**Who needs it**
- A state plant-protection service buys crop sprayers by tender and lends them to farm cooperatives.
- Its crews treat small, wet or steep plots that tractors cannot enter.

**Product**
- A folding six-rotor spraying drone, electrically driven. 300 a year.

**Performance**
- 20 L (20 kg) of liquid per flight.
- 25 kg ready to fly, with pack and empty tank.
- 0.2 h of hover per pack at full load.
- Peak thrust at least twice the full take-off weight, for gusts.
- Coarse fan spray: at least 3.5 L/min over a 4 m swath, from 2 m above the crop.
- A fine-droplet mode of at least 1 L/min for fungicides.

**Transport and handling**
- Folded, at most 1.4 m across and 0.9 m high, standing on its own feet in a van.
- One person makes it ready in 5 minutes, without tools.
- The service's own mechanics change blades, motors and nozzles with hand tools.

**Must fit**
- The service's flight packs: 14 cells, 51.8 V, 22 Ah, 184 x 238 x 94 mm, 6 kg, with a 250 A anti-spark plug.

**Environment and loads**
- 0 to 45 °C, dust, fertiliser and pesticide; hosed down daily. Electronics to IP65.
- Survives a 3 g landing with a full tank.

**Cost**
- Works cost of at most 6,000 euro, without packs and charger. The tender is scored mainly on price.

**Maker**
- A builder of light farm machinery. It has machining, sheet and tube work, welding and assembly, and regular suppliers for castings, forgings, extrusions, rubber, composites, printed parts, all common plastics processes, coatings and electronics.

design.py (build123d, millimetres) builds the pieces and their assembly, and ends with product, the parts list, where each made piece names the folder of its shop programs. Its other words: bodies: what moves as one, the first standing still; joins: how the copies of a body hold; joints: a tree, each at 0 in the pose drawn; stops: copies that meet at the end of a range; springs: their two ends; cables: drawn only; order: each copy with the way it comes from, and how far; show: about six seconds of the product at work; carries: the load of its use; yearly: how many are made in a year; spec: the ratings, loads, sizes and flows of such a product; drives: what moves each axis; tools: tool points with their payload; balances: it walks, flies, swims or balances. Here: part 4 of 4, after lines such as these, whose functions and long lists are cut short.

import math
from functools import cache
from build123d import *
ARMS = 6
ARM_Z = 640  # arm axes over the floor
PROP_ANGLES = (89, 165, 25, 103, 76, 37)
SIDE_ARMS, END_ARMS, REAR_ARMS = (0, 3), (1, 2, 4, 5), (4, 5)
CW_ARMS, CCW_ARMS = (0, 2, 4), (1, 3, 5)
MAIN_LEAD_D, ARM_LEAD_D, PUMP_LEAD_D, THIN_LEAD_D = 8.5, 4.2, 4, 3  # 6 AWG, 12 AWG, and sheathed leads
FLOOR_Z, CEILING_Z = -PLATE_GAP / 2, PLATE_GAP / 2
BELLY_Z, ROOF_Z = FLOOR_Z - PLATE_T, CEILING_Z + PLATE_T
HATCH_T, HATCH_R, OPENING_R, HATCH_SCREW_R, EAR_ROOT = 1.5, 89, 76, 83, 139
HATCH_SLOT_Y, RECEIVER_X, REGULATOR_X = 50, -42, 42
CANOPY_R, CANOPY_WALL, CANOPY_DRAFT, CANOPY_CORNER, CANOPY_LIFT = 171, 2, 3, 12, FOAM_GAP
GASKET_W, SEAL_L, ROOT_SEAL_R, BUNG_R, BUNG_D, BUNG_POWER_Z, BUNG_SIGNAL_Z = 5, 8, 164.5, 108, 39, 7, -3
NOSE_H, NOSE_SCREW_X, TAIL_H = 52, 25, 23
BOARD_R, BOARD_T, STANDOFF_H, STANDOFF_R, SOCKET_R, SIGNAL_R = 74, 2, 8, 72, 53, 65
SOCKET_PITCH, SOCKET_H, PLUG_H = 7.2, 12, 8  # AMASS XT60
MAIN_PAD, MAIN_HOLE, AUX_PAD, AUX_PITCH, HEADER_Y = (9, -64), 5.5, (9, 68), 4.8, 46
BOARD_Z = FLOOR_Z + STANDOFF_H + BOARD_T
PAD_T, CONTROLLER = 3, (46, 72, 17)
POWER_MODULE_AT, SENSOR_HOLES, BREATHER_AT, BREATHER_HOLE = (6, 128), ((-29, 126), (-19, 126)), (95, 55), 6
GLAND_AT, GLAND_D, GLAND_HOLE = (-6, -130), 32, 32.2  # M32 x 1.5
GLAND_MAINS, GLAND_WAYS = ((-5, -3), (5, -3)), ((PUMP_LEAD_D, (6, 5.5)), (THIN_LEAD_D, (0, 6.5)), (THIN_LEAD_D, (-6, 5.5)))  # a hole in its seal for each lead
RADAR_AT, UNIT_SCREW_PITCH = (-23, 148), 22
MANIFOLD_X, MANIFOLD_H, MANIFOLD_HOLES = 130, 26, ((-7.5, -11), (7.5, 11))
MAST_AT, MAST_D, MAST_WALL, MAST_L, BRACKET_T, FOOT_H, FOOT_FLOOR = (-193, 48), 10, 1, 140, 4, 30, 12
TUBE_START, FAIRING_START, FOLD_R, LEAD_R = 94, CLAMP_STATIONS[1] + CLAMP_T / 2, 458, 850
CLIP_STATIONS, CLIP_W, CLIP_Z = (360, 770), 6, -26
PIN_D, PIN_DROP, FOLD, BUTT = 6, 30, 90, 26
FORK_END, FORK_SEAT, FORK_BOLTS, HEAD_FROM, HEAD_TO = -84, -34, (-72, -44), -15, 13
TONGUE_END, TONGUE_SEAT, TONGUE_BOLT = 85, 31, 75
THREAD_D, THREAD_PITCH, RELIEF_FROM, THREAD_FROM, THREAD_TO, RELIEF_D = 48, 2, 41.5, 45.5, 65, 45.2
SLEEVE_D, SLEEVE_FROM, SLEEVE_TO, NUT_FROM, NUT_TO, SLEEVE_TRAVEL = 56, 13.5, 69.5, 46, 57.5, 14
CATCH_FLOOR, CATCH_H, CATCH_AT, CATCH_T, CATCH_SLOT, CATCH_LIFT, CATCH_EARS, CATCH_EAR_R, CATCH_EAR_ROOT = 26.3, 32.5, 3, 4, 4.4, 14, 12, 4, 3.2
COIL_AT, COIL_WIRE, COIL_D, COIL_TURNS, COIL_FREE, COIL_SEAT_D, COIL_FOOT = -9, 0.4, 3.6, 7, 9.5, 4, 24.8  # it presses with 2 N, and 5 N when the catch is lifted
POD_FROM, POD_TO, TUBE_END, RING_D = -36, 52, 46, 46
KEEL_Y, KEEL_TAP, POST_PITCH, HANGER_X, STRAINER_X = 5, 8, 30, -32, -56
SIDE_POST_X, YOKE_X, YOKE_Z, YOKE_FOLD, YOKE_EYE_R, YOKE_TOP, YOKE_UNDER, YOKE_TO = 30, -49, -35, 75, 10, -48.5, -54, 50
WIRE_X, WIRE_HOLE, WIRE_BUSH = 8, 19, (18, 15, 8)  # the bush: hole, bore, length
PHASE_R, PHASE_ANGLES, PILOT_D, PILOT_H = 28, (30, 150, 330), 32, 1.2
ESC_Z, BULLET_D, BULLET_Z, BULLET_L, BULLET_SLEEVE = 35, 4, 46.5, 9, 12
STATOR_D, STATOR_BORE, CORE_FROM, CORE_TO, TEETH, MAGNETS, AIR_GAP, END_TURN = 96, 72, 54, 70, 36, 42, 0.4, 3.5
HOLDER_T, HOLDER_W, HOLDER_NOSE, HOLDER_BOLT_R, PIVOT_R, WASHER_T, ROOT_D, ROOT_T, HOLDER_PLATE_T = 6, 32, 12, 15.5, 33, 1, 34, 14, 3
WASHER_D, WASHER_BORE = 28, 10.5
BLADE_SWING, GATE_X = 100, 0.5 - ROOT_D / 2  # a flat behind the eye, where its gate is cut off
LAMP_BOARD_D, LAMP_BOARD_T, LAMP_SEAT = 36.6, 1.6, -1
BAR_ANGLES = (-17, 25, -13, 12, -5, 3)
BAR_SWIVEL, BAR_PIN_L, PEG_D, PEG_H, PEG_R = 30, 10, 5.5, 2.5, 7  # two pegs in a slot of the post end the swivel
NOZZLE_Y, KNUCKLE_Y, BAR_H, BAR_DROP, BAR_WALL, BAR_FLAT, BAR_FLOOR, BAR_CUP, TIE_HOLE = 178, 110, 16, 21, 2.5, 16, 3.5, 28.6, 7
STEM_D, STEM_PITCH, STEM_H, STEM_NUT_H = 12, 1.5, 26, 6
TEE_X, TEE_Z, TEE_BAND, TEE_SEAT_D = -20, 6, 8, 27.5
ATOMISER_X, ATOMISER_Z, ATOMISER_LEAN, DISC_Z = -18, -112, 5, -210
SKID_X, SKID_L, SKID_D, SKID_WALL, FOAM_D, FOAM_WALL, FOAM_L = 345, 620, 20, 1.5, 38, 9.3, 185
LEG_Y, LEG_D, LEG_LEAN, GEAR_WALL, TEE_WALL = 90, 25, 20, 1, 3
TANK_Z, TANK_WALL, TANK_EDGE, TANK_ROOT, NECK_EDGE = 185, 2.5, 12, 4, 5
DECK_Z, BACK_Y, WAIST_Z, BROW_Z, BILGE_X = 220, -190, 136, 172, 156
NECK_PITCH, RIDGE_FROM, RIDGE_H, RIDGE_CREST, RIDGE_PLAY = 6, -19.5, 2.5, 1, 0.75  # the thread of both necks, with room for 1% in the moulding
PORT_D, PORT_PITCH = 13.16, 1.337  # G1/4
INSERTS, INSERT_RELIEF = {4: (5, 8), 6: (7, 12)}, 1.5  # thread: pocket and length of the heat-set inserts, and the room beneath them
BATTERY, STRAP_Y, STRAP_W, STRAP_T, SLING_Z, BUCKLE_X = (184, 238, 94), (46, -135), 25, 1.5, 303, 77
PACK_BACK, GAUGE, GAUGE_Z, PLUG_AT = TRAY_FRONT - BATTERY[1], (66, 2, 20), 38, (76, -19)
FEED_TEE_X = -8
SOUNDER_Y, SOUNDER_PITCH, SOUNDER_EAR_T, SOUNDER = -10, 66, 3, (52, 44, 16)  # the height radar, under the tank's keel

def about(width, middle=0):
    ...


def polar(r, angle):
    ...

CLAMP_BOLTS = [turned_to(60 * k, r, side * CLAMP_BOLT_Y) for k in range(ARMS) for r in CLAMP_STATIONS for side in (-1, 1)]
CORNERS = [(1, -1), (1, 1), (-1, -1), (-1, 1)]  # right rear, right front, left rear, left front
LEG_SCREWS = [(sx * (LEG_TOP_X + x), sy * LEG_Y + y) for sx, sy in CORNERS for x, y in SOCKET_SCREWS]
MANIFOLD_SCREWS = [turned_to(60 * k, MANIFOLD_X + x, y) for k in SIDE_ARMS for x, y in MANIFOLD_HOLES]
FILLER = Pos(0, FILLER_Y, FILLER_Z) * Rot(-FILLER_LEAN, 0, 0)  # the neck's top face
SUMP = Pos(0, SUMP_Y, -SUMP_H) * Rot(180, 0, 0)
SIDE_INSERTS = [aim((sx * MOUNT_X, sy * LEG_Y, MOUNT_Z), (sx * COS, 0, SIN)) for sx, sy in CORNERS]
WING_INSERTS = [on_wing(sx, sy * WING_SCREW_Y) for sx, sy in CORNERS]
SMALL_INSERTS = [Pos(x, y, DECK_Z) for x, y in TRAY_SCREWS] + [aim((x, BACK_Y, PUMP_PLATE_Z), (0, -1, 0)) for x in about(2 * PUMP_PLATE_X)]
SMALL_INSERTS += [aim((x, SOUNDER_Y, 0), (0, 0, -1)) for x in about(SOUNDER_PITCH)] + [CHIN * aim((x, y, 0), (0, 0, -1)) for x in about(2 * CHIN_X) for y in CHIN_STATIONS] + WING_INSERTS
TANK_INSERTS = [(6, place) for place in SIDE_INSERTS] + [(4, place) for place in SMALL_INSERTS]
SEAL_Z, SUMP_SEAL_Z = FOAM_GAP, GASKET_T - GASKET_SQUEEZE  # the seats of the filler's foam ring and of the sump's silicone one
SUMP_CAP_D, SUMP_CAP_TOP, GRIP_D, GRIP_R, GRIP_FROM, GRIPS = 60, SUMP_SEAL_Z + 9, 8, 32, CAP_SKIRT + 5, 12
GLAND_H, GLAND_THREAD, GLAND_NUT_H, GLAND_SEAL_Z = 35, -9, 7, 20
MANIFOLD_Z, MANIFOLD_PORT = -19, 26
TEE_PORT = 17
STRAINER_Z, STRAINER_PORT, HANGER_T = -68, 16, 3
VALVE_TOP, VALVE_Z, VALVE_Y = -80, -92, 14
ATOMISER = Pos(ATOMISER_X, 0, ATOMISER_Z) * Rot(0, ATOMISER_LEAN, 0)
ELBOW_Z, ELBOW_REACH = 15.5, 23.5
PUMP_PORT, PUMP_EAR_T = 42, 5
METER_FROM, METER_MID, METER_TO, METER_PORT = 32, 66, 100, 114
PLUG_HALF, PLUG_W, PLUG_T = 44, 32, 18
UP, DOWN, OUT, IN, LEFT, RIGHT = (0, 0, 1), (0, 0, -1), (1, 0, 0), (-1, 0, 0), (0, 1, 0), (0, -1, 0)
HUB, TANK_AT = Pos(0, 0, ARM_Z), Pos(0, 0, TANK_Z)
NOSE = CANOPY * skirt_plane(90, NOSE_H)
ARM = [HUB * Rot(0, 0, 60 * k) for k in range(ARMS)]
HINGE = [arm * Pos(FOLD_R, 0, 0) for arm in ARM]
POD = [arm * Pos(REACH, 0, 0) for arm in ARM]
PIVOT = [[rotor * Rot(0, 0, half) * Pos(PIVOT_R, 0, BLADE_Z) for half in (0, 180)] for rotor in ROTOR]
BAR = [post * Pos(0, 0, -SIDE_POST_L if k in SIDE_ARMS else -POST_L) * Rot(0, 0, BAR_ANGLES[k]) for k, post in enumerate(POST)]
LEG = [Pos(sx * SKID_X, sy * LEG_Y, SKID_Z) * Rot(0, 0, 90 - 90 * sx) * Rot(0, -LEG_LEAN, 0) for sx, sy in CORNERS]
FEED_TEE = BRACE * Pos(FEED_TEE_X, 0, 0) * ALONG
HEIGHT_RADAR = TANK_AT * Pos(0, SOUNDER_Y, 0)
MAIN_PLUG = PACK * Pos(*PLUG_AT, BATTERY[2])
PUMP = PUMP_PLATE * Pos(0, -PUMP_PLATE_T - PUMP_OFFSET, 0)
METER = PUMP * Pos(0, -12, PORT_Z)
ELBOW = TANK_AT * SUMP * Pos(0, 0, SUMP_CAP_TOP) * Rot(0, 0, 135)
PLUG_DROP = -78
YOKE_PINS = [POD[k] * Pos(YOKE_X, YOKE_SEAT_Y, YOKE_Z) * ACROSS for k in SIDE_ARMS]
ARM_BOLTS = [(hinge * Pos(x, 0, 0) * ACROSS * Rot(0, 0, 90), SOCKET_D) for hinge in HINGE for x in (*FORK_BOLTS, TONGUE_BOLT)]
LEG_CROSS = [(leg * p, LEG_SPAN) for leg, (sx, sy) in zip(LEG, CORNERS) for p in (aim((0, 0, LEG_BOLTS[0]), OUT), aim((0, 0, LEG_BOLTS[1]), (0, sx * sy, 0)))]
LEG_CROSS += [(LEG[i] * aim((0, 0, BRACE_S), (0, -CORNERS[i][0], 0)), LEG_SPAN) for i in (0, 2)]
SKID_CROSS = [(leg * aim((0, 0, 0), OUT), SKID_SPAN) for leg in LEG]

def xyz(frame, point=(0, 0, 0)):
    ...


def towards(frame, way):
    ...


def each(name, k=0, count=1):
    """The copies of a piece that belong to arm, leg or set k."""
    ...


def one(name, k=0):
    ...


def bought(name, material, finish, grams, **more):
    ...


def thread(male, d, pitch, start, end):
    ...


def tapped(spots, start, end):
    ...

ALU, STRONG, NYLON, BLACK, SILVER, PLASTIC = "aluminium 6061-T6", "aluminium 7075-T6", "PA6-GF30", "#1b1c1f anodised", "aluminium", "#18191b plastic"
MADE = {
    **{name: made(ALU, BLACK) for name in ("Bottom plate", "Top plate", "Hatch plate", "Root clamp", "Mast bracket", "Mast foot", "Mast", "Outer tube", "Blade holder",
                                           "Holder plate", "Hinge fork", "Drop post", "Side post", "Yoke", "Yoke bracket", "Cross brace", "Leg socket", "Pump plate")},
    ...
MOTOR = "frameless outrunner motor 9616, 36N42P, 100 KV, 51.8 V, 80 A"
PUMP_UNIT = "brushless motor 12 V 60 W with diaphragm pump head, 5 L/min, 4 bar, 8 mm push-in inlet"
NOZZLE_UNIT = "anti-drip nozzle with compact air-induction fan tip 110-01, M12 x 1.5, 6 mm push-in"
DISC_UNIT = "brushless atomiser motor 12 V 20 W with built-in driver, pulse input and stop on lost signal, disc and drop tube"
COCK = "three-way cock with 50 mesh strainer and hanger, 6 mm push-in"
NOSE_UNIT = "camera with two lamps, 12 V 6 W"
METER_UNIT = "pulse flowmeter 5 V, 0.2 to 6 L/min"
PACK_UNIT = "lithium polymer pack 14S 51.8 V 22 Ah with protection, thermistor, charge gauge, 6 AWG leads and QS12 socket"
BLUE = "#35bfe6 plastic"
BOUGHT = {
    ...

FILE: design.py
    "Bar washer": {"bought": "ISO7089 M8", "finish": "stainless steel"},
    "Yoke washer": {"bought": "NYLON M8"},
    "Bearing outer ring": {"bought": "BEARING 6001"},
    "Bearing inner ring": {"bought": "BEARING 6001"},
    "Circlip": bought("shaft circlip DIN 471 12 x 1, groove 11.5 x 1.1, stainless", "stainless spring steel 301", "stainless steel", 0.5),
    "Blade washer": bought(f"plastic washer M10, {WASHER_BORE} x {WASHER_D} x {WASHER_T}, thin, nylon", "PA6", PLASTIC, 0.6),
    "Standoff": bought("hexagon standoff M3 x 8, female-female, 5.5 across flats, brass", "brass", "brass", 1.41, threads=tapped([(0, 0)], 0, STANDOFF_H / 2) + tapped([(0, 0)], STANDOFF_H, STANDOFF_H / 2)),
    "Stator core": bought(MOTOR, "electrical steel", "#4b5560 paint", 225),
    "Stator winding": bought(MOTOR, "copper", "copper", 135),
    "Magnet ring": bought(MOTOR, "steel", "#1b1c1f paint", 142),
    "Speed controller": bought("field-oriented speed controller 14S 80 A with 4 mm phase sockets, and an accessory port of 12 V 3 A and a second pulse channel", "FR4", "#1d5a36 plastic", 74),
    "Arm socket": bought("XT60 socket, board mount, 60 A, 100 A peak", "PA6", "#f2b50c plastic", 3.5),
    "Arm plug": bought("XT60 plug, 60 A, 100 A peak", "PA6", "#f2b50c plastic", 3.5),
    "Flight controller": bought("spraying flight controller 5 V 3 W with gyros, accelerometers and barometer", "aluminium", BLACK, 87),
    "Power module": bought("power module 60 V to 5 V 3 A and 12 V 2 A, fused", "aluminium", BLACK, 40),
    "Receiver": bought("radio receiver 2.4 GHz, 5 V", "ABS", PLASTIC, 15),
    "Pump regulator": bought("pump regulator with sensorless three-phase driver, 15 to 60 V in, 12 V 6 A out, 15 A peak, fused", "ABS", PLASTIC, 72),
    "Antenna": bought("satellite receiver and compass puck, 5 V", "ABS", "white plastic", 45),
    "Nose unit": bought(NOSE_UNIT, "ABS", PLASTIC, 65, threads=tapped([(x, 0) for x in about(2 * NOSE_SCREW_X)], 0, 8)),
    "Nose lamp": bought(NOSE_UNIT, "PC", "clear", 2),
    "Status lamp": bought("status lamp 5 V 0.5 W", "PC", PLASTIC, 8),
    "Height radar": bought("height radar 24 GHz, 12 V 1.5 W, IP67, with slotted ears", "ABS", PLASTIC, 45),
    "Radar": bought("obstacle radar 24 GHz, 12 V 1.5 W", "ABS", PLASTIC, 45, threads=tapped([(x, 0) for x in about(UNIT_SCREW_PITCH)], 0, -7)),
    "Cable gland": bought("cable gland M32 x 1.5 with a five-hole seal, nylon, IP68", "PA6", PLASTIC, 34, threads=[thread(True, GLAND_D, 1.5, (0, 0, 0), (0, 0, GLAND_THREAD))]),
    "Gland nut": bought("nylon locknut M32 x 1.5, 41 across flats", "PA6", PLASTIC, 5.5, threads=[thread(False, GLAND_D, 1.5, (0, 0, 0), (0, 0, GLAND_NUT_H))]),
    "Lead plug": bought("sealed two-pin plug, 12 V 5 A, keyed", "PA6", PLASTIC, 8),
    "Manifold": bought("push-in manifold, 8 mm to three 6 mm", "PBT", PLASTIC, 24),
    "Feed tee": bought("push-in tee 8 mm with pipe clip", "PBT", PLASTIC, 12),
    "Nozzle tee": bought("push-in tee 6 mm with pipe clip", "PBT", PLASTIC, 9),
    "Line strainer": bought("line strainer 50 mesh with shut-off cock and slotted hanger, 6 mm push-in", "aluminium", SILVER, 40),
    "Nozzle body": bought(NOZZLE_UNIT, "acetal", PLASTIC, 20, threads=[thread(True, STEM_D, STEM_PITCH, (0, 0, 0), (0, 0, STEM_H - 2))]),
    "Nozzle nut": bought("nylon hexagon nut M12 x 1.5", "PA6", PLASTIC, 1, threads=[thread(False, STEM_D, STEM_PITCH, (0, 0, 0), (0, 0, STEM_NUT_H))]),
    "Nozzle cap": bought(NOZZLE_UNIT, "acetal", "#d9202a plastic", 7),
    "Atomiser hanger": bought(COCK, "PA6", BLUE, 10),
    "Atomiser valve": bought(COCK, "aluminium", SILVER, 45, threads=[thread(False, STEM_D, STEM_PITCH, xyz(ATOMISER, (0, 0, -22)), xyz(ATOMISER, (0, 0, -4)))]),
    "Atomiser tube": bought(DISC_UNIT, "PA6", PLASTIC, 20, threads=[thread(True, STEM_D, STEM_PITCH, (0, 0, -22), (0, 0, -10))]),
    "Atomiser motor": bought(DISC_UNIT, "PP", BLUE, 105),
    "Atomiser disc": bought(DISC_UNIT, "PP", BLUE, 22),
    **{name: {"bought": f"INSERT M{d}x{INSERTS[d][1]}"} for name, d in (("Tank insert", 6), ("Small insert", 4))},
    "Filler cap": bought("vented sprayer tank lid, 130 mm thread, pitch 6", "PP", "#e4e62c plastic", 55),
    "Sump cap": bought("tank outlet cap, 50 mm thread, pitch 6, with a G1/4 port", "PP", "white plastic", 25, threads=[thread(False, PORT_D, PORT_PITCH, (0, 0, SUMP_CAP_TOP), (0, 0, SUMP_SEAL_Z))]),
    "Filler strainer": bought("filler basket strainer 100 mm", "PP", "white plastic", 30),
    "Outlet elbow": bought("push-in elbow G1/4, 8 mm tube", "PBT", PLASTIC, 21, threads=[thread(True, PORT_D, PORT_PITCH, (0, 0, 0), (0, 0, -7))]),
    "Pump": bought(PUMP_UNIT, "PA6", PLASTIC, 270),
    "Pump rotor": bought(PUMP_UNIT, "steel", "steel", 80),
    "Flowmeter body": bought(METER_UNIT, "acetal", "white plastic", 20),
    "Flowmeter head": bought(METER_UNIT, "acetal", PLASTIC, 30),
    "Battery": bought(PACK_UNIT, "lithium polymer", "#74767c plastic", 6000),
    "Battery gauge": bought(PACK_UNIT, "PC", PLASTIC, 3),
    "Battery plug": bought(PACK_UNIT, "PA6", PLASTIC, 40),
    "Main plug": bought("QS12 anti-spark plug for 6 AWG, 250 A, 500 A peak", "PA6", PLASTIC, 40),
    "Top strap": bought("hook-and-loop strap 25 mm", "fabric", "black fabric", 12),
    "Rear strap": bought("hook-and-loop strap 25 mm with two loops and two buckles", "fabric", "black fabric", 26),
}


def lamp_of(k):
    return one("Red lamp board", SIDE_ARMS.index(k)) if k in SIDE_ARMS else one("Green lamp board", END_ARMS.index(k))


def blades_of(k):
    return each("CW blade" if k in CW_ARMS else "CCW blade", k // 2, 2)


def leg_of(i):
    return one("Front leg" if i % 2 else "Rear leg", i // 2)


def hung_under(k):
    """What hangs behind the drop post."""
    return [one(name, SIDE_ARMS.index(k)) for name in ("Atomiser hanger", "Atomiser valve")] if k in SIDE_ARMS else [one("Line strainer", END_ARMS.index(k))]


def post_of(k):
    return one("Side post", SIDE_ARMS.index(k)) if k in SIDE_ARMS else one("Drop post", END_ARMS.index(k))

def carrier_of(k):
    """The body that the post hangs from."""
    return f"yoke {k + 1}" if k in SIDE_ARMS else f"arm {k + 1}"


def sets_of(counts, k):
    return [c for name, count in counts.items() for c in each(name, k, count)]


def atomiser_of(k):
    return [one(name, SIDE_ARMS.index(k)) for name in ("Atomiser tube", "Atomiser motor", "Atomiser disc")] if k in SIDE_ARMS else []


def metering_of(k):
    return [one("Metering valve", SIDE_ARMS.index(k))] if k in SIDE_ARMS else []


def plug_of(k):
    return [one("Lead plug", REAR_ARMS.index(k))] if k in REAR_ARMS else []


ON_ARM = {"Hinge tongue": 1, "Outer tube": 1, "Lead grommet": 1, "Pod clamp": 1, "Pinch screw": 3, "Pod cover": 1, "Cover screw": 2, "Pod housing": 1, "Speed controller": 1, "Motor screw": 4,
          "Lamp lens": 1, "Stator carrier": 1, "Stator core": 1, "Stator winding": 1, "Bearing outer ring": 2, "Phase grommet": 3, "Pod dowel": 1, "Wire bush": 1, "Phase plug": 3, "Wave washer": 1}
ON_BRACKET = {"Yoke bracket": 1, "Bracket screw": 4, "Yoke screw": 1, "Yoke washer": 1, "Yoke spring": 2}
ON_POST = {"Post screw": 4, "Hanger screw": 2, "Bar screw": 1, "Bar washer": 1, "Bar spring": 2}
ON_BAR = {"Spray bar": 1, "Nozzle tee": 1, "Nozzle body": 2, "Nozzle cap": 2, "Nozzle nut": 2}
ON_ROTOR = {"Magnet ring": 1, "Motor bell": 1, "Motor shaft": 1, "Circlip": 1, "Bearing inner ring": 2, "Blade holder": 1, "Holder plate": 1, "Holder screw": 4, "Blade screw": 2,
            "Blade bush": 2, "Disc spring": 4, "Blade washer": 4}
ROTOR_RATED, ROTOR_PEAK, ROTOR_RPM, THRUST = 4, 7.6, 3900, 200  # N m, N m at 80 A, and the rpm and N that this peak gives with the propeller
UNSCREWED = SLEEVE_TRAVEL / THREAD_PITCH * 360  # the sleeve stays on its thread, and stops at the cross bolt
SQUARE = [(60 * k + 90 - angle + 90) % 180 - 90 for k, angle in enumerate(PROP_ANGLES)]  # turns each propeller across its arm

bodies, joints, stops, springs, drives, joins = {"frame": []}, [], [], [], [], []
for k in range(ARMS):
    n = k + 1
    arm, rotor, fold, lock, catch, swivel, carrier = f"arm {n}", f"rotor {n}", f"fold {n}", f"lock {n}", f"catch {n}", f"swivel {n}", carrier_of(k)
    outer_bolt, swivel_ends = each("Arm bolt", k, 3)[2], about(2 * BAR_SWIVEL, -BAR_ANGLES[k])
    bodies[arm] = [*sets_of(ON_ARM, k), outer_bolt, each("Arm nut", k, 3)[2], each("Hose clip", k, 2)[1], lamp_of(k), *plug_of(k)]
    bodies[carrier] = [*bodies.get(carrier, []), post_of(k), *sets_of(ON_POST, k), *hung_under(k), *metering_of(k), *atomiser_of(k)[:2]]
    bodies |= {f"sleeve {n}": each("Lock sleeve", k), catch: each("Sleeve catch", k), f"bar {n}": sets_of(ON_BAR, k), rotor: sets_of(ON_ROTOR, k)}
    stowed = {carrier: YOKE_FOLD} if k in SIDE_ARMS else {swivel: -BAR_ANGLES[k]}
    joints += [
        {"name": catch, "type": "hinge", "on": "frame", "moves": catch, "at": xyz(HINGE[k], (CATCH_AT, 0, CATCH_H)), "axis": towards(ARM[k], RIGHT), "range": [0, CATCH_LIFT]},
        {"name": fold, "type": "hinge", "on": "frame", "moves": arm, "at": xyz(HINGE[k], (0, 0, -PIN_DROP)), "axis": towards(ARM[k], LEFT), "range": [0, FOLD],
         "after": {lock: UNSCREWED, rotor: SQUARE[k]} | stowed, "holds_by": [one("Lock sleeve", k), one("Hinge fork", k)]},  # unlocked, a hand lowers the arm until it hangs on its stop
        {"name": lock, "type": "screw", "on": arm, "moves": f"sleeve {n}", "at": xyz(HINGE[k], (NUT_FROM, 0, 0)), "axis": towards(ARM[k], OUT), "pitch": THREAD_PITCH, "range": [0, UNSCREWED],
         "after": {catch: CATCH_LIFT}},
        {"name": rotor, "type": "hinge", "on": arm, "moves": rotor, "at": xyz(POD[k], (0, 0, CORE_TO)), "axis": UP}]
    stops += [{"joint": fold, "at": at, "between": [one("Hinge tongue", k), one("Hinge fork", k)]} for at in (0, FOLD)]
    stops += [{"joint": catch, "at": at, "between": [one("Sleeve catch", k), one("Hinge fork", k)]} for at in (0, CATCH_LIFT)]
    stops += [{"joint": lock, "at": at, "between": [one("Lock sleeve", k), other]} for at, other in ((0, one("Hinge fork", k)), (UNSCREWED, outer_bolt))]
    springs += [{"copy": one("Catch spring", k), "from": ["frame", xyz(HINGE[k], (COIL_AT, 0, COIL_FOOT))], "to": [catch, xyz(HINGE[k], (COIL_AT, 0, CATCH_H))]}]
    drives += [{"joint": rotor, "by": [one("Stator core", k), one("Magnet ring", k)], "rated": ROTOR_RATED, "peak": ROTOR_PEAK, "speed": 6 * ROTOR_RPM}]
    for i, blade in enumerate(blades_of(k)):
        name = f"blade {n}{'ab'[i]}"
        bodies[name] = [blade]
        joints += [{"name": name, "type": "hinge", "on": rotor, "moves": name, "at": xyz(PIVOT[k][i]), "axis": UP, "range": [-BLADE_SWING, BLADE_SWING],
                    "holds_by": [each("Blade washer", k, 4)[2 + i], blade]}]
        stops += [{"joint": name, "at": at, "between": [blade, one("Blade holder", k)]} for at in (-BLADE_SWING, BLADE_SWING)]
    if k in SIDE_ARMS:
        name, (_, motor, disc) = f"atomiser {n}", atomiser_of(k)
        yoke, bracket, washer = [one(piece, SIDE_ARMS.index(k)) for piece in ("Yoke", "Yoke bracket", "Yoke washer")]
        bodies[arm] += sets_of(ON_BRACKET, SIDE_ARMS.index(k))
        bodies[carrier] += [yoke]
        bodies[name] = [disc]
        joints += [{"name": carrier, "type": "hinge", "on": arm, "moves": carrier, "at": xyz(POD[k], (YOKE_X, 0, YOKE_Z)), "axis": towards(ARM[k], LEFT), "range": [0, YOKE_FOLD], "holds_by": [washer, yoke]}]
        stops += [{"joint": carrier, "at": at, "between": [yoke, bracket]} for at in (0, YOKE_FOLD)]
        joints += [{"name": name, "type": "hinge", "on": carrier, "moves": name, "at": xyz(POD[k] * ATOMISER, (0, 0, DISC_Z)), "axis": towards(POD[k] * ATOMISER, UP)}]
        drives += [{"joint": name, "by": [motor, disc], "rated": 0.015, "peak": 0.03, "speed": 60000}]
    joints += [{"name": swivel, "type": "hinge", "on": carrier, "moves": f"bar {n}", "at": xyz(BAR[k]), "axis": UP, "range": swivel_ends, "holds_by": [one("Bar washer", k), one("Spray bar", k)]}]
    stops += [{"joint": swivel, "at": at, "between": [one("Spray bar", k), post_of(k)]} for at in swivel_ends]
    # The speed controller is potted ("glue"), and its plugs are held by the grip of their contacts ("press")
    joins += [[one(a, k), one(b, k), how] for a, b, how in (
        ("Root clamp", "Inner tube", "clamp"), ("Root seal", "Root fairing", "glue"), ("Tube bung", "Inner tube", "press"), ("Root fairing", "Inner tube", "glue"), ("Inner tube", "Hinge fork", "glue"),
        ("Outer tube", "Hinge tongue", "glue"), ("Catch pin", "Hinge fork", "press"), ("Pod clamp", "Outer tube", "clamp"), ("Lead grommet", "Outer tube", "snap"),
        ("Speed controller", "Pod housing", "glue"), ("Lamp lens", "Pod clamp", "glue"), ("Pod dowel", "Pod clamp", "press"), ("Wire bush", "Pod cover", "snap"),
        ("Stator core", "Stator carrier", "glue"), ("Magnet ring", "Motor bell", "press"), ("Motor shaft", "Motor bell", "press"), ("Circlip", "Motor shaft", "snap"),
        ("Nozzle tee", "Spray bar", "clamp"), ("Arm plug", "Arm socket", "press"))]
    joins += [[lamp_of(k), one("Lamp lens", k), "glue"], [one("Arm socket", k), "Distribution board-1", "solder"], [one("Canopy lug", k), "Canopy-1", "glue"]]
    joins += [[each("Bearing outer ring", k, 2)[0], one("Stator carrier", k), "glue"]] + [[c, one("Motor shaft", k), "press"] for c in each("Bearing inner ring", k, 2)]
    joins += [[c, one("Blade holder", k), "press"] for c in each("Blade bush", k, 2)] + [[c, one("Speed controller", k), "press"] for c in each("Phase plug", k, 3)]
    joins += [[clip, one(name, k), "clamp"] for clip, name in zip(each("Hose clip", k, 2), ("Inner tube", "Outer tube"))]
    joins += [[one("Hatch nut", k), "Top plate-1", "press"]] + [[c, one("Pod housing", k), "snap"] for c in each("Phase grommet", k, 3)]
bodies |= {"pump": ["Pump rotor-1"], "filler cap": ["Filler cap-1", "Filler gasket-1"], "sump cap": ["Sump cap-1", "Sump gasket-1", "Outlet elbow-1"]}
joints += [{"name": "pump", "type": "hinge", "on": "frame", "moves": "pump", "at": xyz(PUMP, (0, 0, -36)), "axis": UP}]
joints += [{"name": name, "type": "screw", "on": "frame", "moves": name, "at": xyz(TANK_AT * neck), "axis": towards(neck, UP), "pitch": NECK_PITCH, "range": [0, 3 * 360], "comes_out": True}
           for name, neck in (("filler cap", FILLER), ("sump cap", SUMP))]
drives += [{"joint": "pump", "by": ["Pump-1", "Pump rotor-1"], "rated": 0.12, "peak": 0.3, "speed": 21000}]
# The cased units sit on adhesive pads ("glue"); the flowmeter's collet and the main plug's contacts grip what is pushed in ("press");
# the straps close by hook and loop ("tie")
joins += [[f"{a}-1", f"{b}-1", how] for a, b, how in (
    ("Controller pad", "Distribution board", "glue"), ("Flight controller", "Controller pad", "glue"), ("Power module", "Bottom plate", "glue"), ("Receiver", "Hatch plate", "glue"),
    ("Pump regulator", "Hatch plate", "glue"), ("Status lamp", "Canopy", "glue"), ("Mast", "Mast foot", "glue"), ("Antenna", "Mast", "glue"),
    ("Feed tee", "Cross brace", "clamp"), ("Flowmeter body", "Pump", "press"), ("Main plug", "Battery plug", "press"),
    ("Battery pad", "Battery tray", "glue"), ("Rim gasket", "Bottom plate", "glue"), ("Breather", "Bottom plate", "glue"), ("Filler gasket", "Filler cap", "press"), ("Sump gasket", "Sump cap", "press"))]
joins += [[strap, held, "tie"] for strap in each("Top strap", 0, len(STRAP_Y)) for held in ("Battery tray-1", "Battery-1")]
joins += [["Rear strap-1", leg, "tie"] for leg in each("Rear leg", 0, 2)] + [[c, one("Skid", i // 2), "press"] for i, c in enumerate(each("Skid sleeve", 0, 4))]
joins += [[c, "Bottom plate-1", "press"] for c in each("Manifold nut", 0, len(MANIFOLD_SCREWS))] + [[c, "Bottom plate-1", "snap"] for c in each("Plate grommet", 0, len(SENSOR_HOLES))]
INSERT_COPIES = each("Tank insert", 0, len(SIDE_INSERTS)) + each("Small insert", 0, len(SMALL_INSERTS))
joins += [[c, "Tank-1", "press"] for c in INSERT_COPIES]

# ---- Order of assembly
WORLD = Location()


def put(names, way=None, travel=0, frame=WORLD, **more):
    step = {"put": [names] if isinstance(names, str) else list(names), **more}
    return step | ({"from": towards(frame, way), "travel": travel} if way else {})


def group(name, steps, *way, **more):
    return [{"group": name, "steps": steps}, put(f"@{name}", *way, **more)]


def bolted(bolt, nut, index, bolts):
    place, span = bolts[index]
    return [put(one(bolt, index), UP, span + 12, place), put(one(nut, index), DOWN, 12, place)]


def brace_bolted(index):
    over, under = each("Brace washer", 0, 4)[index::2]
    return [put(over, RIGHT, 8), put(one("Brace bolt", index), RIGHT, 34), put(under, LEFT, 10), put(one("Brace nut", index), LEFT, 12)]


def side_frame(side):
    steps = [put(one("Skid", side))]
    for i in (2 * side, 2 * side + 1):
        leg, end = LEG[i], (0, CORNERS[i][1], 0)
        steps += [put(one("Skid tee", i), end, 250), *bolted("Skid bolt", "Skid nut", i, SKID_CROSS), put(one("Skid sleeve", i), end, FOAM_L),
                  put(leg_of(i), UP, 40, leg), *bolted("Leg bolt", "Leg nut", 2 * i, LEG_CROSS)]
        if i % 2 == 0:
            steps += [put(one("Brace tee", side), UP, 540, leg), *bolted("Leg bolt", "Leg nut", 8 + side, LEG_CROSS)]
        steps += [put(one("Tank bracket", i), UP, 300, leg), put(one("Leg socket", i), UP, 40, leg), *bolted("Leg bolt", "Leg nut", 2 * i + 1, LEG_CROSS)]
    return steps


def capped(name, neck):
    return group(f"{name.lower()} cap", [put(f"{name} cap-1"), put(f"{name} gasket-1", DOWN, 25, neck)], UP, 22, neck, lead=NECK_PITCH, at=xyz(TANK_AT * neck))


def tank_steps():
    return [put("Tank-1"), *[put(c, UP, 16, place) for c, (_, place) in zip(INSERT_COPIES, TANK_INSERTS)], *[put(one("Blanking screw", i), UP, 12, place) for i, place in enumerate(WING_INSERTS)],
            *capped("Sump", SUMP), put("Outlet elbow-1", DOWN, 10), put("Battery tray-1", UP, 40), put(each("Insert screw", 0, 4), UP, 14), put("Battery pad-1", UP, 40),
            put("Height radar-1", DOWN, 20), put(each("Insert screw", 3, 2), DOWN, 20),
            put("Pump plate-1", RIGHT, 20), put(each("Insert screw", 2, 2), RIGHT, 14), put(["Pump-1", "Pump rotor-1"], RIGHT, 30), put(each("Pump screw", 0, 4), RIGHT, 12),
            put(["Flowmeter body-1", "Flowmeter head-1"], OUT, 20)]


def hub_steps():
    board = [put("Distribution board-1"), put(each("Arm socket", 0, ARMS), UP, 15), put("Controller pad-1", UP, 15), put("Flight controller-1", UP, 25)]
    return [put("Bottom plate-1"), put(each("Manifold nut", 0, len(MANIFOLD_SCREWS)), UP, 5), put("Cable gland-1", DOWN, 15), put("Gland nut-1", UP, 12),
            put(each("Root clamp", 0, ARMS), UP, 20), put("Mast bracket-1", DOWN, 15), put(each("Belly screw", 0, len(CLAMP_BOLTS)), DOWN, 16),
            put(["Rim gasket-1", "Breather-1", *each("Plate grommet", 0, len(SENSOR_HOLES))], UP, 6), put(each("Standoff", 0, 4), UP, 10), put(each("Board screw", 0, 4), DOWN, 10),
            *group("board", board, UP, 30), put(each("Board screw", 1, 4), UP, 10), put("Power module-1", UP, 20),
            put([*each("Manifold", 0, 2), "Radar-1"], DOWN, 20), put(each("Manifold screw", 0, len(MANIFOLD_SCREWS)), DOWN, 34), put(each("Unit screw", 0, 2), UP, 12)]


def pod_steps(k):
    """The clamp goes on first, so that the controller's leads can be fed into the tube. Each bearing is pressed on by its inner ring.
    The motor's leads are plugged in while it is held over its seat."""

    def at(name, way, travel, count=1):
        return put(each(name, k, count), way, travel, POD[k])

    lower, upper = zip(each("Bearing outer ring", k, 2), each("Bearing inner ring", k, 2))
    bell = [put(one("Motor bell", k)), at("Motor shaft", UP, 45), at("Magnet ring", DOWN, 10), put(upper, DOWN, 30)]
    motor = [put(one("Stator carrier", k)), put([one("Stator core", k), one("Stator winding", k)], UP, 25), at("Wave washer", UP, 12), *group(f"bell {k + 1}", bell, UP, 35), put(lower, DOWN, 15), at("Circlip", DOWN, 8)]
    cover = [put(one("Pod cover", k)), at("Wire bush", UP, 10)]
    case = [put(one("Pod housing", k)), at("Phase grommet", UP, 8, 3), at("Speed controller", DOWN, 30), *group(f"cover {k + 1}", cover, DOWN, 10), at("Cover screw", DOWN, 10, 2)]
    lamp = [put(one("Lamp lens", k)), put(lamp_of(k), IN, 10, POD[k])]
    return [at("Pod clamp", OUT, 90), at("Pod dowel", UP, 10), at("Pinch screw", RIGHT, 20, 3), *group(f"case {k + 1}", case, UP, 20), at("Phase plug", UP, 12, 3),
            *group(f"motor {k + 1}", motor, UP, 20), at("Motor screw", DOWN, 40, 4), *group(f"lamp {k + 1}", lamp, OUT, 10, POD[k])]


def yoke_steps(k):
    i = SIDE_ARMS.index(k)
    return [put(one("Yoke bracket", i), DOWN, 25), put(each("Bracket screw", i, 4), DOWN, 16),
            *[put(c, UP, 26, YOKE_PINS[i]) for c in (one("Yoke washer", i), one("Yoke", i), *each("Yoke spring", i, 2), one("Yoke screw", i))]]


def spray_steps(k):
    bar = [put(one("Spray bar", k)), put(one("Nozzle tee", k), UP, 12), *[put(pair, DOWN, 30) for pair in zip(each("Nozzle body", k, 2), each("Nozzle cap", k, 2))], put(each("Nozzle nut", k, 2), UP, 14)]
    steps = yoke_steps(k) if k in SIDE_ARMS else []
    steps += [put(post_of(k), DOWN, 15), put(each("Post screw", k, 4), DOWN, 14), put(hung_under(k), DOWN, 10), put(each("Hanger screw", k, 2), DOWN, 10), *group(f"bar {k + 1}", bar, DOWN, 15)]
    steps += [put(c, DOWN, 30) for c in (one("Bar washer", k), *each("Bar spring", k, 2), one("Bar screw", k))]
    return steps + [put(parts, DOWN, 20, POD[k] * ATOMISER) for parts in (metering_of(k), atomiser_of(k)) if parts]


def arm_steps(k):
    def at(name, way, travel):
        return put(one(name, k), way, travel, POD[k])

    inner_clip, outer_clip = each("Hose clip", k, 2)
    first, second, outer = [bolted("Arm bolt", "Arm nut", 3 * k + i, ARM_BOLTS) for i in range(3)]
    return [put(one("Hinge fork", k)), at("Hinge tongue", OUT, 40), at("Hinge pin", RIGHT, 45), at("Hinge washer", LEFT, 14), at("Hinge nut", LEFT, 14), at("Lock sleeve", OUT, 80),
            at("Catch spring", UP, 12), at("Sleeve catch", UP, 15), at("Catch pin", RIGHT, 16),
            at("Inner tube", IN, 55), *first, *second, put(inner_clip, IN, 275, POD[k]), at("Root fairing", IN, 140), at("Root seal", UP, 55), at("Tube bung", IN, 25),
            at("Outer tube", OUT, 60), *outer, put(outer_clip, OUT, 255, POD[k]), at("Lead grommet", DOWN, 8), *pod_steps(k), *spray_steps(k)]


def propeller_steps(k):
    discs, washers = each("Disc spring", k, 4), each("Blade washer", k, 4)
    return [put(one("Blade holder", k)), put(each("Blade bush", k, 2), DOWN, 26), put(discs[:2], UP, 20), put(discs[2:], UP, 20), put(washers[:2], UP, 20),
            put(blades_of(k), UP, 20), put(washers[2:], UP, 10), put(one("Holder plate", k), UP, 10), put(each("Blade screw", k, 2), UP, 14)]


canopy_steps = [put("Canopy-1"), put(each("Canopy lug", 0, ARMS), DOWN, 20), put(["Nose unit-1", *each("Nose lamp", 0, 2)], UP, 20, NOSE),
                put(each("Unit screw", 1, 2), path=[[0, -30, -1.5], [0, 0, -80]]), put("Status lamp-1", RIGHT, 15)]
order = [
    *group("left frame", side_frame(1)), put("Cross brace-1", OUT, 35), *brace_bolted(0), put("Feed tee-1", OUT, 310),
    *group("tank", tank_steps(), OUT, 60), put(each("Tank bolt", 1, 2), OUT, 75, LEG[2]),
    *group("right frame", side_frame(0), OUT, 60), put(each("Tank bolt", 0, 2), OUT, 75, LEG[0]), *brace_bolted(1),
    *group("hub", hub_steps(), UP, 60), put(each("Socket screw", 0, len(LEG_SCREWS)), UP, 14),
    *[step for k in range(ARMS) for step in group(f"arm {k + 1}", arm_steps(k), OUT, 130, ARM[k])],
    *group("top plate", [put("Top plate-1"), put(each("Hatch nut", 0, ARMS), DOWN, 5)], UP, 40), put(each("Root bolt", 0, len(CLAMP_BOLTS)), UP, 45),
    put(each("Retaining screw", 0, ARMS), UP, 14), put(each("Arm plug", 0, ARMS), UP, 30),
    put("Hatch plate-1", UP, 15), put(each("Hatch screw", 0, ARMS), UP, 10), put(["Receiver-1", "Pump regulator-1"], UP, 25),
    *group("canopy", canopy_steps, UP, 100), put(each("Canopy screw", 0, ARMS), DOWN, 12),
    put("Mast foot-1", UP, 60), put("Mast screw-1", DOWN, 14), put("Mast-1", UP, 25), put("Antenna-1", UP, 12), *[put(plug_of(k), DOWN, 10) for k in REAR_ARMS],
    put("Filler strainer-1", UP, 115, FILLER), *capped("Filler", FILLER),
    put(["Battery-1", "Battery gauge-1", "Battery plug-1"], path=[[0, 0, 30], [0, -320, 0]]), put("Main plug-1", IN, 16), put(each("Top strap", 0, len(STRAP_Y)), in_place="threaded"), put("Rear strap-1", in_place="tied"),
    *[step for k in range(ARMS) for step in group(f"propeller {k + 1}", propeller_steps(k), UP, 25) + [put(each("Holder screw", k, 4), UP, 38)]],
]

# ---- Cables and hoses
# 51.8 V bus: the 22 Ah pack, through its anti-spark plug (the only isolator; 250 A, 500 A peak) and two 6 AWG leads, to the distribution board; 105 A hovering at 2450 rpm,
#   220 A at the flight controller's limit of 1.6 g, and about 300 A if all six rotors reach 3500 rpm at once. The pack's own protection guards the bus; the two thin branches have 5 A fuses on the board.
#   Each rotor: its own 80 A controller, set to 3500 rpm at most, from an XT60 socket by two 12 AWG wires (about 50 A at that speed); three 12 AWG phase leads on bullet plugs. No brake or encoder.
#   Each arm's signal lead has three cores (throttle, ground, atomiser pulse) and a keyed, latching JST XA plug; so has the flight controller's ten-core lead.
# 12 V, 3 A from each controller: the pod's lamp (0.06 A), and the accessory lead to an atomiser (1.7 A) or a spare plug.
#   An atomiser's lead carries the pulse too, by which the flight controller sets the disc's own driver; without the pulse the disc stands.
# 12 V, 6 A (15 A peak) from the pump regulator, which commutates the brushless pump through a three-core lead (5 A, 12.5 A peak); the flight controller sets it by a pulse lead.
# 5 V, 3 A and 12 V, 2 A from the power module, through the flight controller: receiver, antenna, flowmeter, status lamp, both radars and nose unit, each on its own lead.
# The flight controller stops all drives on disarming, and at the latching stop switch on the pilot's transmitter; the machine itself has no stop button.
#   It lands on loss of radio, and when a fifth of the charge is left.
# Liquid: sump, pump, flowmeter, tee and two manifolds in 8 mm hose; a 6 mm hose clipped beneath each arm, so that none enters the hub; twelve tips pass 4 L/min at 2.3 bar.
# Leads are fed through their gland, bung and hinge before they are soldered to the board or to their plugs.
RED_WIRE, BLACK_WIRE, GREY_WIRE, HOSE = "#d8242c rubber", "black rubber", "#b8b8bc rubber", "#e6e2d6 plastic"
SLACK_FROM, SLACK_R, SLACK_PITCH = 102, 12, 90


def via(body, frame, *stations):
    return [[body, xyz(frame, point), towards(frame, way)] for point, way in stations]


def cable(d, finish, *runs):
    return {"d": d, "finish": finish, "through": [station for run in runs for station in run]}


def fixed(d, finish, *stations, frame=WORLD):
    return cable(d, finish, via("frame", frame, *stations))


def through_arm(k, y, at_bung, at_bolts, at_pivot):
    """Through the bung, past the cross bolts and through the hinge; three loose coils in the outer tube are the slack for the fold."""
    inner = via("frame", ARM[k], *[((r, y, at_bung), OUT) for r in (BUNG_R - 2, BUNG_R + SEAL_L + 2)])
    inner += via("frame", HINGE[k], *[((x, y, at_bolts), OUT) for x in FORK_BOLTS], ((0, 0.65 * y, at_pivot), OUT))
    start = math.degrees(math.atan2(at_bolts, y))
    coils = [((SLACK_FROM + SLACK_PITCH * i / 4, *polar(SLACK_R, start + 90 * i)), (SLACK_PITCH / math.tau, *polar(SLACK_R, start + 90 * i + 90))) for i in range(13)]
    return inner + via(f"arm {k + 1}", HINGE[k], *[((x, 0.65 * y, at_pivot), OUT) for x in (BUTT - 2, TONGUE_SEAT + 2)], ((TONGUE_BOLT, y, at_bolts), OUT), *coils)


cables = []
for k in range(ARMS):
    arm, carrier, bar, plug_top = f"arm {k + 1}", carrier_of(k), f"bar {k + 1}", BOARD_Z + SOCKET_H + PLUG_H
    for y, finish in zip(about(SOCKET_PITCH), (RED_WIRE, BLACK_WIRE)):
        cables += [cable(ARM_LEAD_D, finish, via("frame", ARM[k], ((SOCKET_R, y, plug_top), UP), ((SOCKET_R + 15, y, plug_top + 15), OUT)),
                         through_arm(k, y, BUNG_POWER_Z, -8, -3), via(arm, POD[k], ((STRAINER_X, y - 10, -5), OUT), ((WIRE_X - 18, y, -2), OUT), ((WIRE_X, y, 15), UP), ((WIRE_X, y, ESC_Z), UP)))]
    cables += [cable(THIN_LEAD_D, GREY_WIRE, via("frame", ARM[k], ((SIGNAL_R, 0, BOARD_Z), UP), ((SIGNAL_R, 0, BOARD_Z + 12), UP), ((SIGNAL_R + 11, 0, BOARD_Z + 22), OUT)),
                     through_arm(k, 0, BUNG_SIGNAL_Z, 7, 2), via(arm, POD[k], ((STRAINER_X, -10, -10), OUT), ((WIRE_X - 16, 0, -7), OUT), ((WIRE_X + 2.8, 0, 12), UP), ((WIRE_X + 2.8, 0, ESC_Z), UP))),
               cable(2, GREY_WIRE, via(arm, POD[k], ((WIRE_X + 5.6, 0, ESC_Z), DOWN), ((WIRE_X + 5.6, 0, 14), DOWN), ((WIRE_X + 20, 0, 0), OUT), ((POD_TO + LAMP_SEAT - LAMP_BOARD_T, 0, 0), OUT)))]
    cables += [cable(ARM_LEAD_D, BLACK_WIRE, via(arm, POD[k] * Rot(0, 0, a), ((PHASE_R, 0, BULLET_Z + BULLET_SLEEVE), UP), ((PHASE_R, 5, CORE_TO + 1), (0.1, 0.8, 1)), ((PHASE_R + 2, 17, CORE_TO + 6.5), (0.2, 1, 0)),
                                                 ((PHASE_R + 4, 29, CORE_TO + END_TURN), (0.1, 1, -0.5)))) for a in PHASE_ANGLES]  # their swing is the slack for plugging in
    if k in SIDE_ARMS + REAR_ARMS:
        lead = via(arm, POD[k], ((WIRE_X - 4.5, 0, ESC_Z), DOWN), ((WIRE_X - 4.5, 0, 16), DOWN), ((WIRE_X - 17, 0, 4), IN), ((STRAINER_X - 6, 9, 3), IN))
        lead += via(arm, ARM[k], ((LEAD_R + 16, 2, 2), IN), ((LEAD_R, 0, -14), DOWN), ((LEAD_R, 0, -30), DOWN))
        end = via(arm, ARM[k], ((LEAD_R + 6, 0, PLUG_DROP), DOWN)) if k in REAR_ARMS else (
            via(arm, ARM[k], ((LEAD_R + 18, -8, -48), (1, -0.4, 0)), ((LEAD_R + 48, -16, -52), (1, 0, -0.6))) + via(carrier, POD[k] * ATOMISER, ((-20, -8, -10), DOWN), ((-16, 0, -169), DOWN)))
        cables += [cable(PUMP_LEAD_D, BLACK_WIRE, lead, end)]
    sx, sy = (1 if k in (0, 1, 5) else -1), (1 if k < 3 else -1)
    low = BELLY_Z + MANIFOLD_Z
    start = via("frame", ARM[k], ((MANIFOLD_X + MANIFOLD_PORT, 0, low), OUT)) if k in SIDE_ARMS else via(
        "frame", HUB, ((sx * MANIFOLD_X, sy * MANIFOLD_PORT, low), (0, sy, 0)), ((sx * 108, sy * 54, low), (-sx, 0.5 * sy, 0)), ((sx * 84, sy * 110, low), (0, sy, 0)))
    inner_clip, outer_clip = [[((r + x, 0, CLIP_Z), OUT) for x in about(CLIP_W)] for r in CLIP_STATIONS]
    under = via("frame", ARM[k], ((250, 0, -30), (1, 0, 0.1)), *inner_clip, ((FOLD_R - 50, 0, -39), (1, 0, -0.22))) + via(arm, ARM[k], ((FOLD_R + 95, 0, -37), (1, 0, 0.12)), *outer_clip)
    inlet = (ATOMISER_X - 18, VALVE_Y, VALVE_Z) if k in SIDE_ARMS else (STRAINER_X - STRAINER_PORT, 0, STRAINER_Z)
    outlet = (ATOMISER_X + 9, 0, VALVE_Z) if k in SIDE_ARMS else (STRAINER_X + STRAINER_PORT, 0, STRAINER_Z)
    tee_x = TEE_X + SIDE_POST_X * (k in SIDE_ARMS)
    cables += [cable(6, HOSE, start, under, via(arm, ARM[k], ((LEAD_R - 30, 12, -40), (1, 0.1, -0.45))), via(carrier, POD[k], (inlet, OUT))),
               cable(6, HOSE, via(carrier, POD[k], (outlet, OUT), ((tee_x, 0, outlet[2] - 20), DOWN)), via(bar, BAR[k], ((TEE_X, 0, TEE_Z + TEE_PORT), DOWN)))]
    stem = STEM_H - BAR_DROP - BAR_H
    cables += [cable(6, HOSE, via(bar, BAR[k], ((TEE_X, s * TEE_PORT, TEE_Z), (0, s, 0)), ((-7, s * 95, 11), (0.15, s, 0)), ((0, s * (NOZZLE_Y - 20), stem + 19), (0, s, -0.06)), ((0, s * NOZZLE_Y, stem), DOWN))) for s in (-1, 1)]

feed_z, meter_y, meter_z = xyz(FEED_TEE, (TEE_X, 0, 0))[2], *xyz(METER)[1:]
cables += [cable(8, HOSE, via("sump cap", ELBOW, ((ELBOW_REACH, 0, ELBOW_Z), OUT)), via("frame", WORLD, ((-85, -90, 160), RIGHT), ((-88, -200, 150), RIGHT)), via("frame", METER, ((-PUMP_PORT, 0, 0), OUT))),
           fixed(8, HOSE, ((METER_PORT, meter_y, meter_z), OUT), ((160, -197, meter_z), LEFT), ((114, -150, meter_z), IN), ((34, -150, feed_z), IN), ((FEED_TEE_X, -LEG_Y - TEE_PORT, feed_z), LEFT))]
cables += [fixed(8, HOSE, ((FEED_TEE_X + s * TEE_PORT, -LEG_Y, feed_z), (s, 0, 0)), ((s * 115, -112, 165), (s, -0.3, 0.6)), ((s * 185, -138, 250), (0.4 * s, -0.1, 1)), ((s * 199, -136, 325), UP),
                 ((s * 176, -112, 410), (-0.35 * s, 0.5, 1)), ((s * 140, -35, 490), (-0.3 * s, 0.8, 0.8)), ((s * MANIFOLD_X, 0, ARM_Z + BELLY_Z + MANIFOLD_Z - 22), UP)) for s in (-1, 1)]

gx, gy = GLAND_AT
socket_y, socket_z = CONTROLLER[1] / 2 - 2.5, BOARD_Z + PAD_T + CONTROLLER[2] / 2
for s, finish, (x, y) in zip((-1, 1), (RED_WIRE, BLACK_WIRE), GLAND_MAINS):
    cables += [cable(MAIN_LEAD_D, finish, via("frame", HUB, ((s * MAIN_PAD[0], MAIN_PAD[1], BOARD_Z), UP), ((gx + 8 * s, -98, 18), RIGHT), ((gx + x, gy + y, -16), DOWN), ((gx + x, gy + y, BELLY_Z - GLAND_H), DOWN)),
                     via("frame", MAIN_PLUG, ((-PLUG_HALF, 7 * s, PLUG_T / 2), OUT))),
               cable(MAIN_LEAD_D, BLACK_WIRE, via("frame", MAIN_PLUG, ((PLUG_HALF, 7 * s, PLUG_T / 2), OUT), ((PLUG_HALF + 27, 7 * s, -18), DOWN), ((PLUG_HALF, 7 * s, -45), IN), ((BATTERY[0] / 2 - PLUG_AT[0], 7 * s, -45), IN)))]
deck = ROOF_Z + HATCH_T
for (d, (x, y)), off, start, end in zip(GLAND_WAYS, (4, 0, -4), (
        via("frame", PUMP, ((25, 0, -22), OUT)), via("frame", METER, ((83, 0, 22), UP)),
        via("frame", HEIGHT_RADAR, ((12, -SOUNDER[1] / 2, -SOUNDER[2] / 2), RIGHT), ((70, -130, -8), (0.5, -1, 0)), ((116, -196, 4), (0.6, -0.6, 0.8)))), (
        (((18, -84, 4), (0.2, 1, 0.3)), ((30, -HATCH_SLOT_Y, deck - 2), (0.2, 0.3, 1)), ((REGULATOR_X, -21, deck + 12), LEFT)),
        (((-2, -98, 0), LEFT), ((-1, -socket_y, socket_z), LEFT)), (((-20, -98, 0), LEFT), ((-19, -60, 0), LEFT), ((-12, -socket_y, socket_z), LEFT)))):
    cables += [cable(d, BLACK_WIRE, start, via("frame", WORLD, ((142 + off, -208, 222), (1, 0.2, 1)), ((202 + off, -152, 330), (0.1, 0.3, 1)), ((176 + off, -142, 440), (-0.3, 0, 1)), ((140 + off, -140, 530), (-0.8, 0.1, 0.8)),
                                               ((30 + x, gy + y, 552 + off), (-1, 0, 0.1))),
                     via("frame", HUB, ((gx + x, gy + y, BELLY_Z - GLAND_H), UP), ((gx + x, gy + y, -16), UP), *end))]
((antenna_x, hy), (radar_x, _)), (px, py) = SENSOR_HOLES, POWER_MODULE_AT

cables += [fixed(d, finish, *stations, frame=HUB) for d, finish, *stations in (
    (3.5, RED_WIRE, ((AUX_PAD[0], AUX_PAD[1], BOARD_Z), UP), ((28, HATCH_SLOT_Y + 2, deck - 3), (0.2, -0.2, 1)), ((REGULATOR_X, 21, deck + 12), RIGHT)),
    (3.5, RED_WIRE, ((-AUX_PAD[0], AUX_PAD[1], BOARD_Z), UP), ((-9, 81, -1), LEFT), ((-5, 98, -12), (0.2, 1, -1)), ((px - 6, py - 14.5, FLOOR_Z + 7), LEFT)),
    (2.4, GREY_WIRE, ((px + 4, py - 14.5, FLOOR_Z + 7), RIGHT), ((2, 80, 3), RIGHT), ((2, socket_y, socket_z), RIGHT)),
    (2.4, GREY_WIRE, ((-2, socket_y, socket_z), LEFT), ((-2, HEADER_Y, BOARD_Z), DOWN)),
    (2.4, GREY_WIRE, ((10, socket_y, socket_z), LEFT), ((18, HATCH_SLOT_Y, 16), UP), ((22, HATCH_SLOT_Y - 2, deck), (0.2, -0.2, 1)), ((REGULATOR_X - 7, 21, deck + 12), RIGHT)),
    (2.4, GREY_WIRE, ((-10, socket_y, socket_z), LEFT), ((-22, HATCH_SLOT_Y + 2, 16), (-0.3, 0, 1)), ((-32, HATCH_SLOT_Y - 2, deck), (-0.4, -0.5, 1)), ((RECEIVER_X, 18.5, deck + 6), RIGHT)),
    (2.4, BLACK_WIRE, ((0, -CANOPY_R + 1.3, FLOOR_Z + CANOPY_LIFT + TAIL_H), LEFT), ((6, -110, 2), LEFT), ((3, -socket_y, socket_z), LEFT)),
    (3, BLACK_WIRE, ((0, CANOPY_R - 2.8, FLOOR_Z + CANOPY_LIFT + NOSE_H), RIGHT), ((0, 140, 14), (0, -1, -0.5)), ((6, socket_y, socket_z), RIGHT)),
    (THIN_LEAD_D, BLACK_WIRE, ((radar_x, RADAR_AT[1] - 13, -44), RIGHT), ((radar_x, hy, -35), UP), ((radar_x, hy, -18), UP), ((-11, 106, -2), (0.3, -1, 0.3)), ((-8, 80, 4), RIGHT), ((-6, socket_y, socket_z), RIGHT)),
    (3, BLACK_WIRE, ((MAST_AT[0], MAST_AT[1] + 15, BELLY_Z + FOOT_FLOOR + MAST_L + 2.5), DOWN), ((MAST_AT[0], MAST_AT[1] + 16, -30), DOWN), ((-165, 58, -60), (1, -0.2, 0)), ((-70, 90, -60), (1, 0.7, 0)),
     ((antenna_x, hy, -35), UP), ((antenna_x, hy, -18), UP), ((-16, 107, 0), (0.3, -1, 0.3)), ((-13, 80, 6), RIGHT), ((-14, socket_y, socket_z), RIGHT)))]

SPIN = {f"rotor {k + 1}": 1440 * (-1 if k in CW_ARMS else 1) for k in range(ARMS)}
STOWED = {f"rotor {k + 1}": SPIN[f"rotor {k + 1}"] + SQUARE[k] for k in range(ARMS)}
INBOARD = [1 if math.sin(math.radians(PROP_ANGLES[k] + SQUARE[k] - 60 * k)) > 0 else -1 for k in range(ARMS)]
ASKEW, NESTED, NEARLY = (2, 5), (9, 16), 80  # one bar of each end pair is turned askew, and its arm closes last, so that their nozzles pass each other
show = [
    {"light": True, "seconds": 0.3},
    {"move": STOWED | {"pump": 1800, "atomiser 1": 2160, "atomiser 4": 2160}, "seconds": 2.8, "steady": True},
    {"move": {f"blade {k + 1}{half}": 85 * sign * INBOARD[k] for k in range(ARMS) for half, sign in (("a", 1), ("b", -1))} | {f"catch {k + 1}": CATCH_LIFT for k in range(ARMS)}
     | {f"swivel {k + 1}": NESTED[0] * (k in ASKEW) - BAR_ANGLES[k] for k in range(ARMS)} | {carrier_of(k): YOKE_FOLD for k in SIDE_ARMS}, "seconds": 0.8},
    {"move": {f"lock {k + 1}": UNSCREWED for k in range(ARMS)}, "seconds": 0.5},
    {"move": {f"fold {k + 1}": NEARLY if k in ASKEW else FOLD for k in range(ARMS)} | {f"catch {k + 1}": 0 for k in range(ARMS)}, "seconds": 1.3},
    {"move": {f"fold {k + 1}": FOLD for k in range(ARMS)} | {f"swivel {k + 1}": NESTED[1] - BAR_ANGLES[k] for k in ASKEW}, "seconds": 0.5},
]

PAYLOAD, PUMP_BAR, TANK_BAR = 20, 4, 0.06  # the tank is vented through its cap: it bears only its liquid's head, at 2 g
product = {
    "name": "Six-rotor folding crop sprayer, 20 L",
    "yearly": 300,
    "pieces": {name: {"folder": name.lower().replace(" ", "_"), **entry} for name, entry in MADE.items()} | BOUGHT,
    "bodies": bodies,
    "joins": joins,
    "joints": joints,
    "stops": stops,
    "springs": springs,
    "drives": drives,
    "tools": [{"on": "Tank-1", "at": [0, 0, TANK_Z + DECK_Z / 2], "payload_kg": PAYLOAD}],
    "balances": True,
    "cables": cables,
    "order": order,
    "show": show,
    "carries": [{"on": ["Tank-1"], "newtons": 345}],  # filled to the brim, with the pack and the pump on it
    "spec": {"grams": 25000, "volts": 51.8, "watts": 5400, "run_hours": 0.2,
             "ip": 65,  # the hub is closed by its gasket, seals, bungs and gland; the speed controllers are potted
             "loads": [{"on": one("Pod clamp", k), "newtons": THRUST, "way": UP, "at": xyz(POD[k])} for k in (0, 1)]
             + [{"in": name, "bar": TANK_BAR} for name in ("Tank-1", "Filler cap-1", "Sump cap-1")],
             "flows": [{"of": "water", "bar": TANK_BAR, "in": xyz(TANK_AT * SUMP, (0, 0, -12)), "out": xyz(ELBOW, (ELBOW_REACH - 2, 0, ELBOW_Z)), "bore": 5},
                       {"of": "water", "bar": PUMP_BAR, "in": xyz(METER, (2 - PUMP_PORT, 0, 0)), "out": xyz(METER, (METER_PORT - 2, 0, 0)), "bore": 5}]},
}
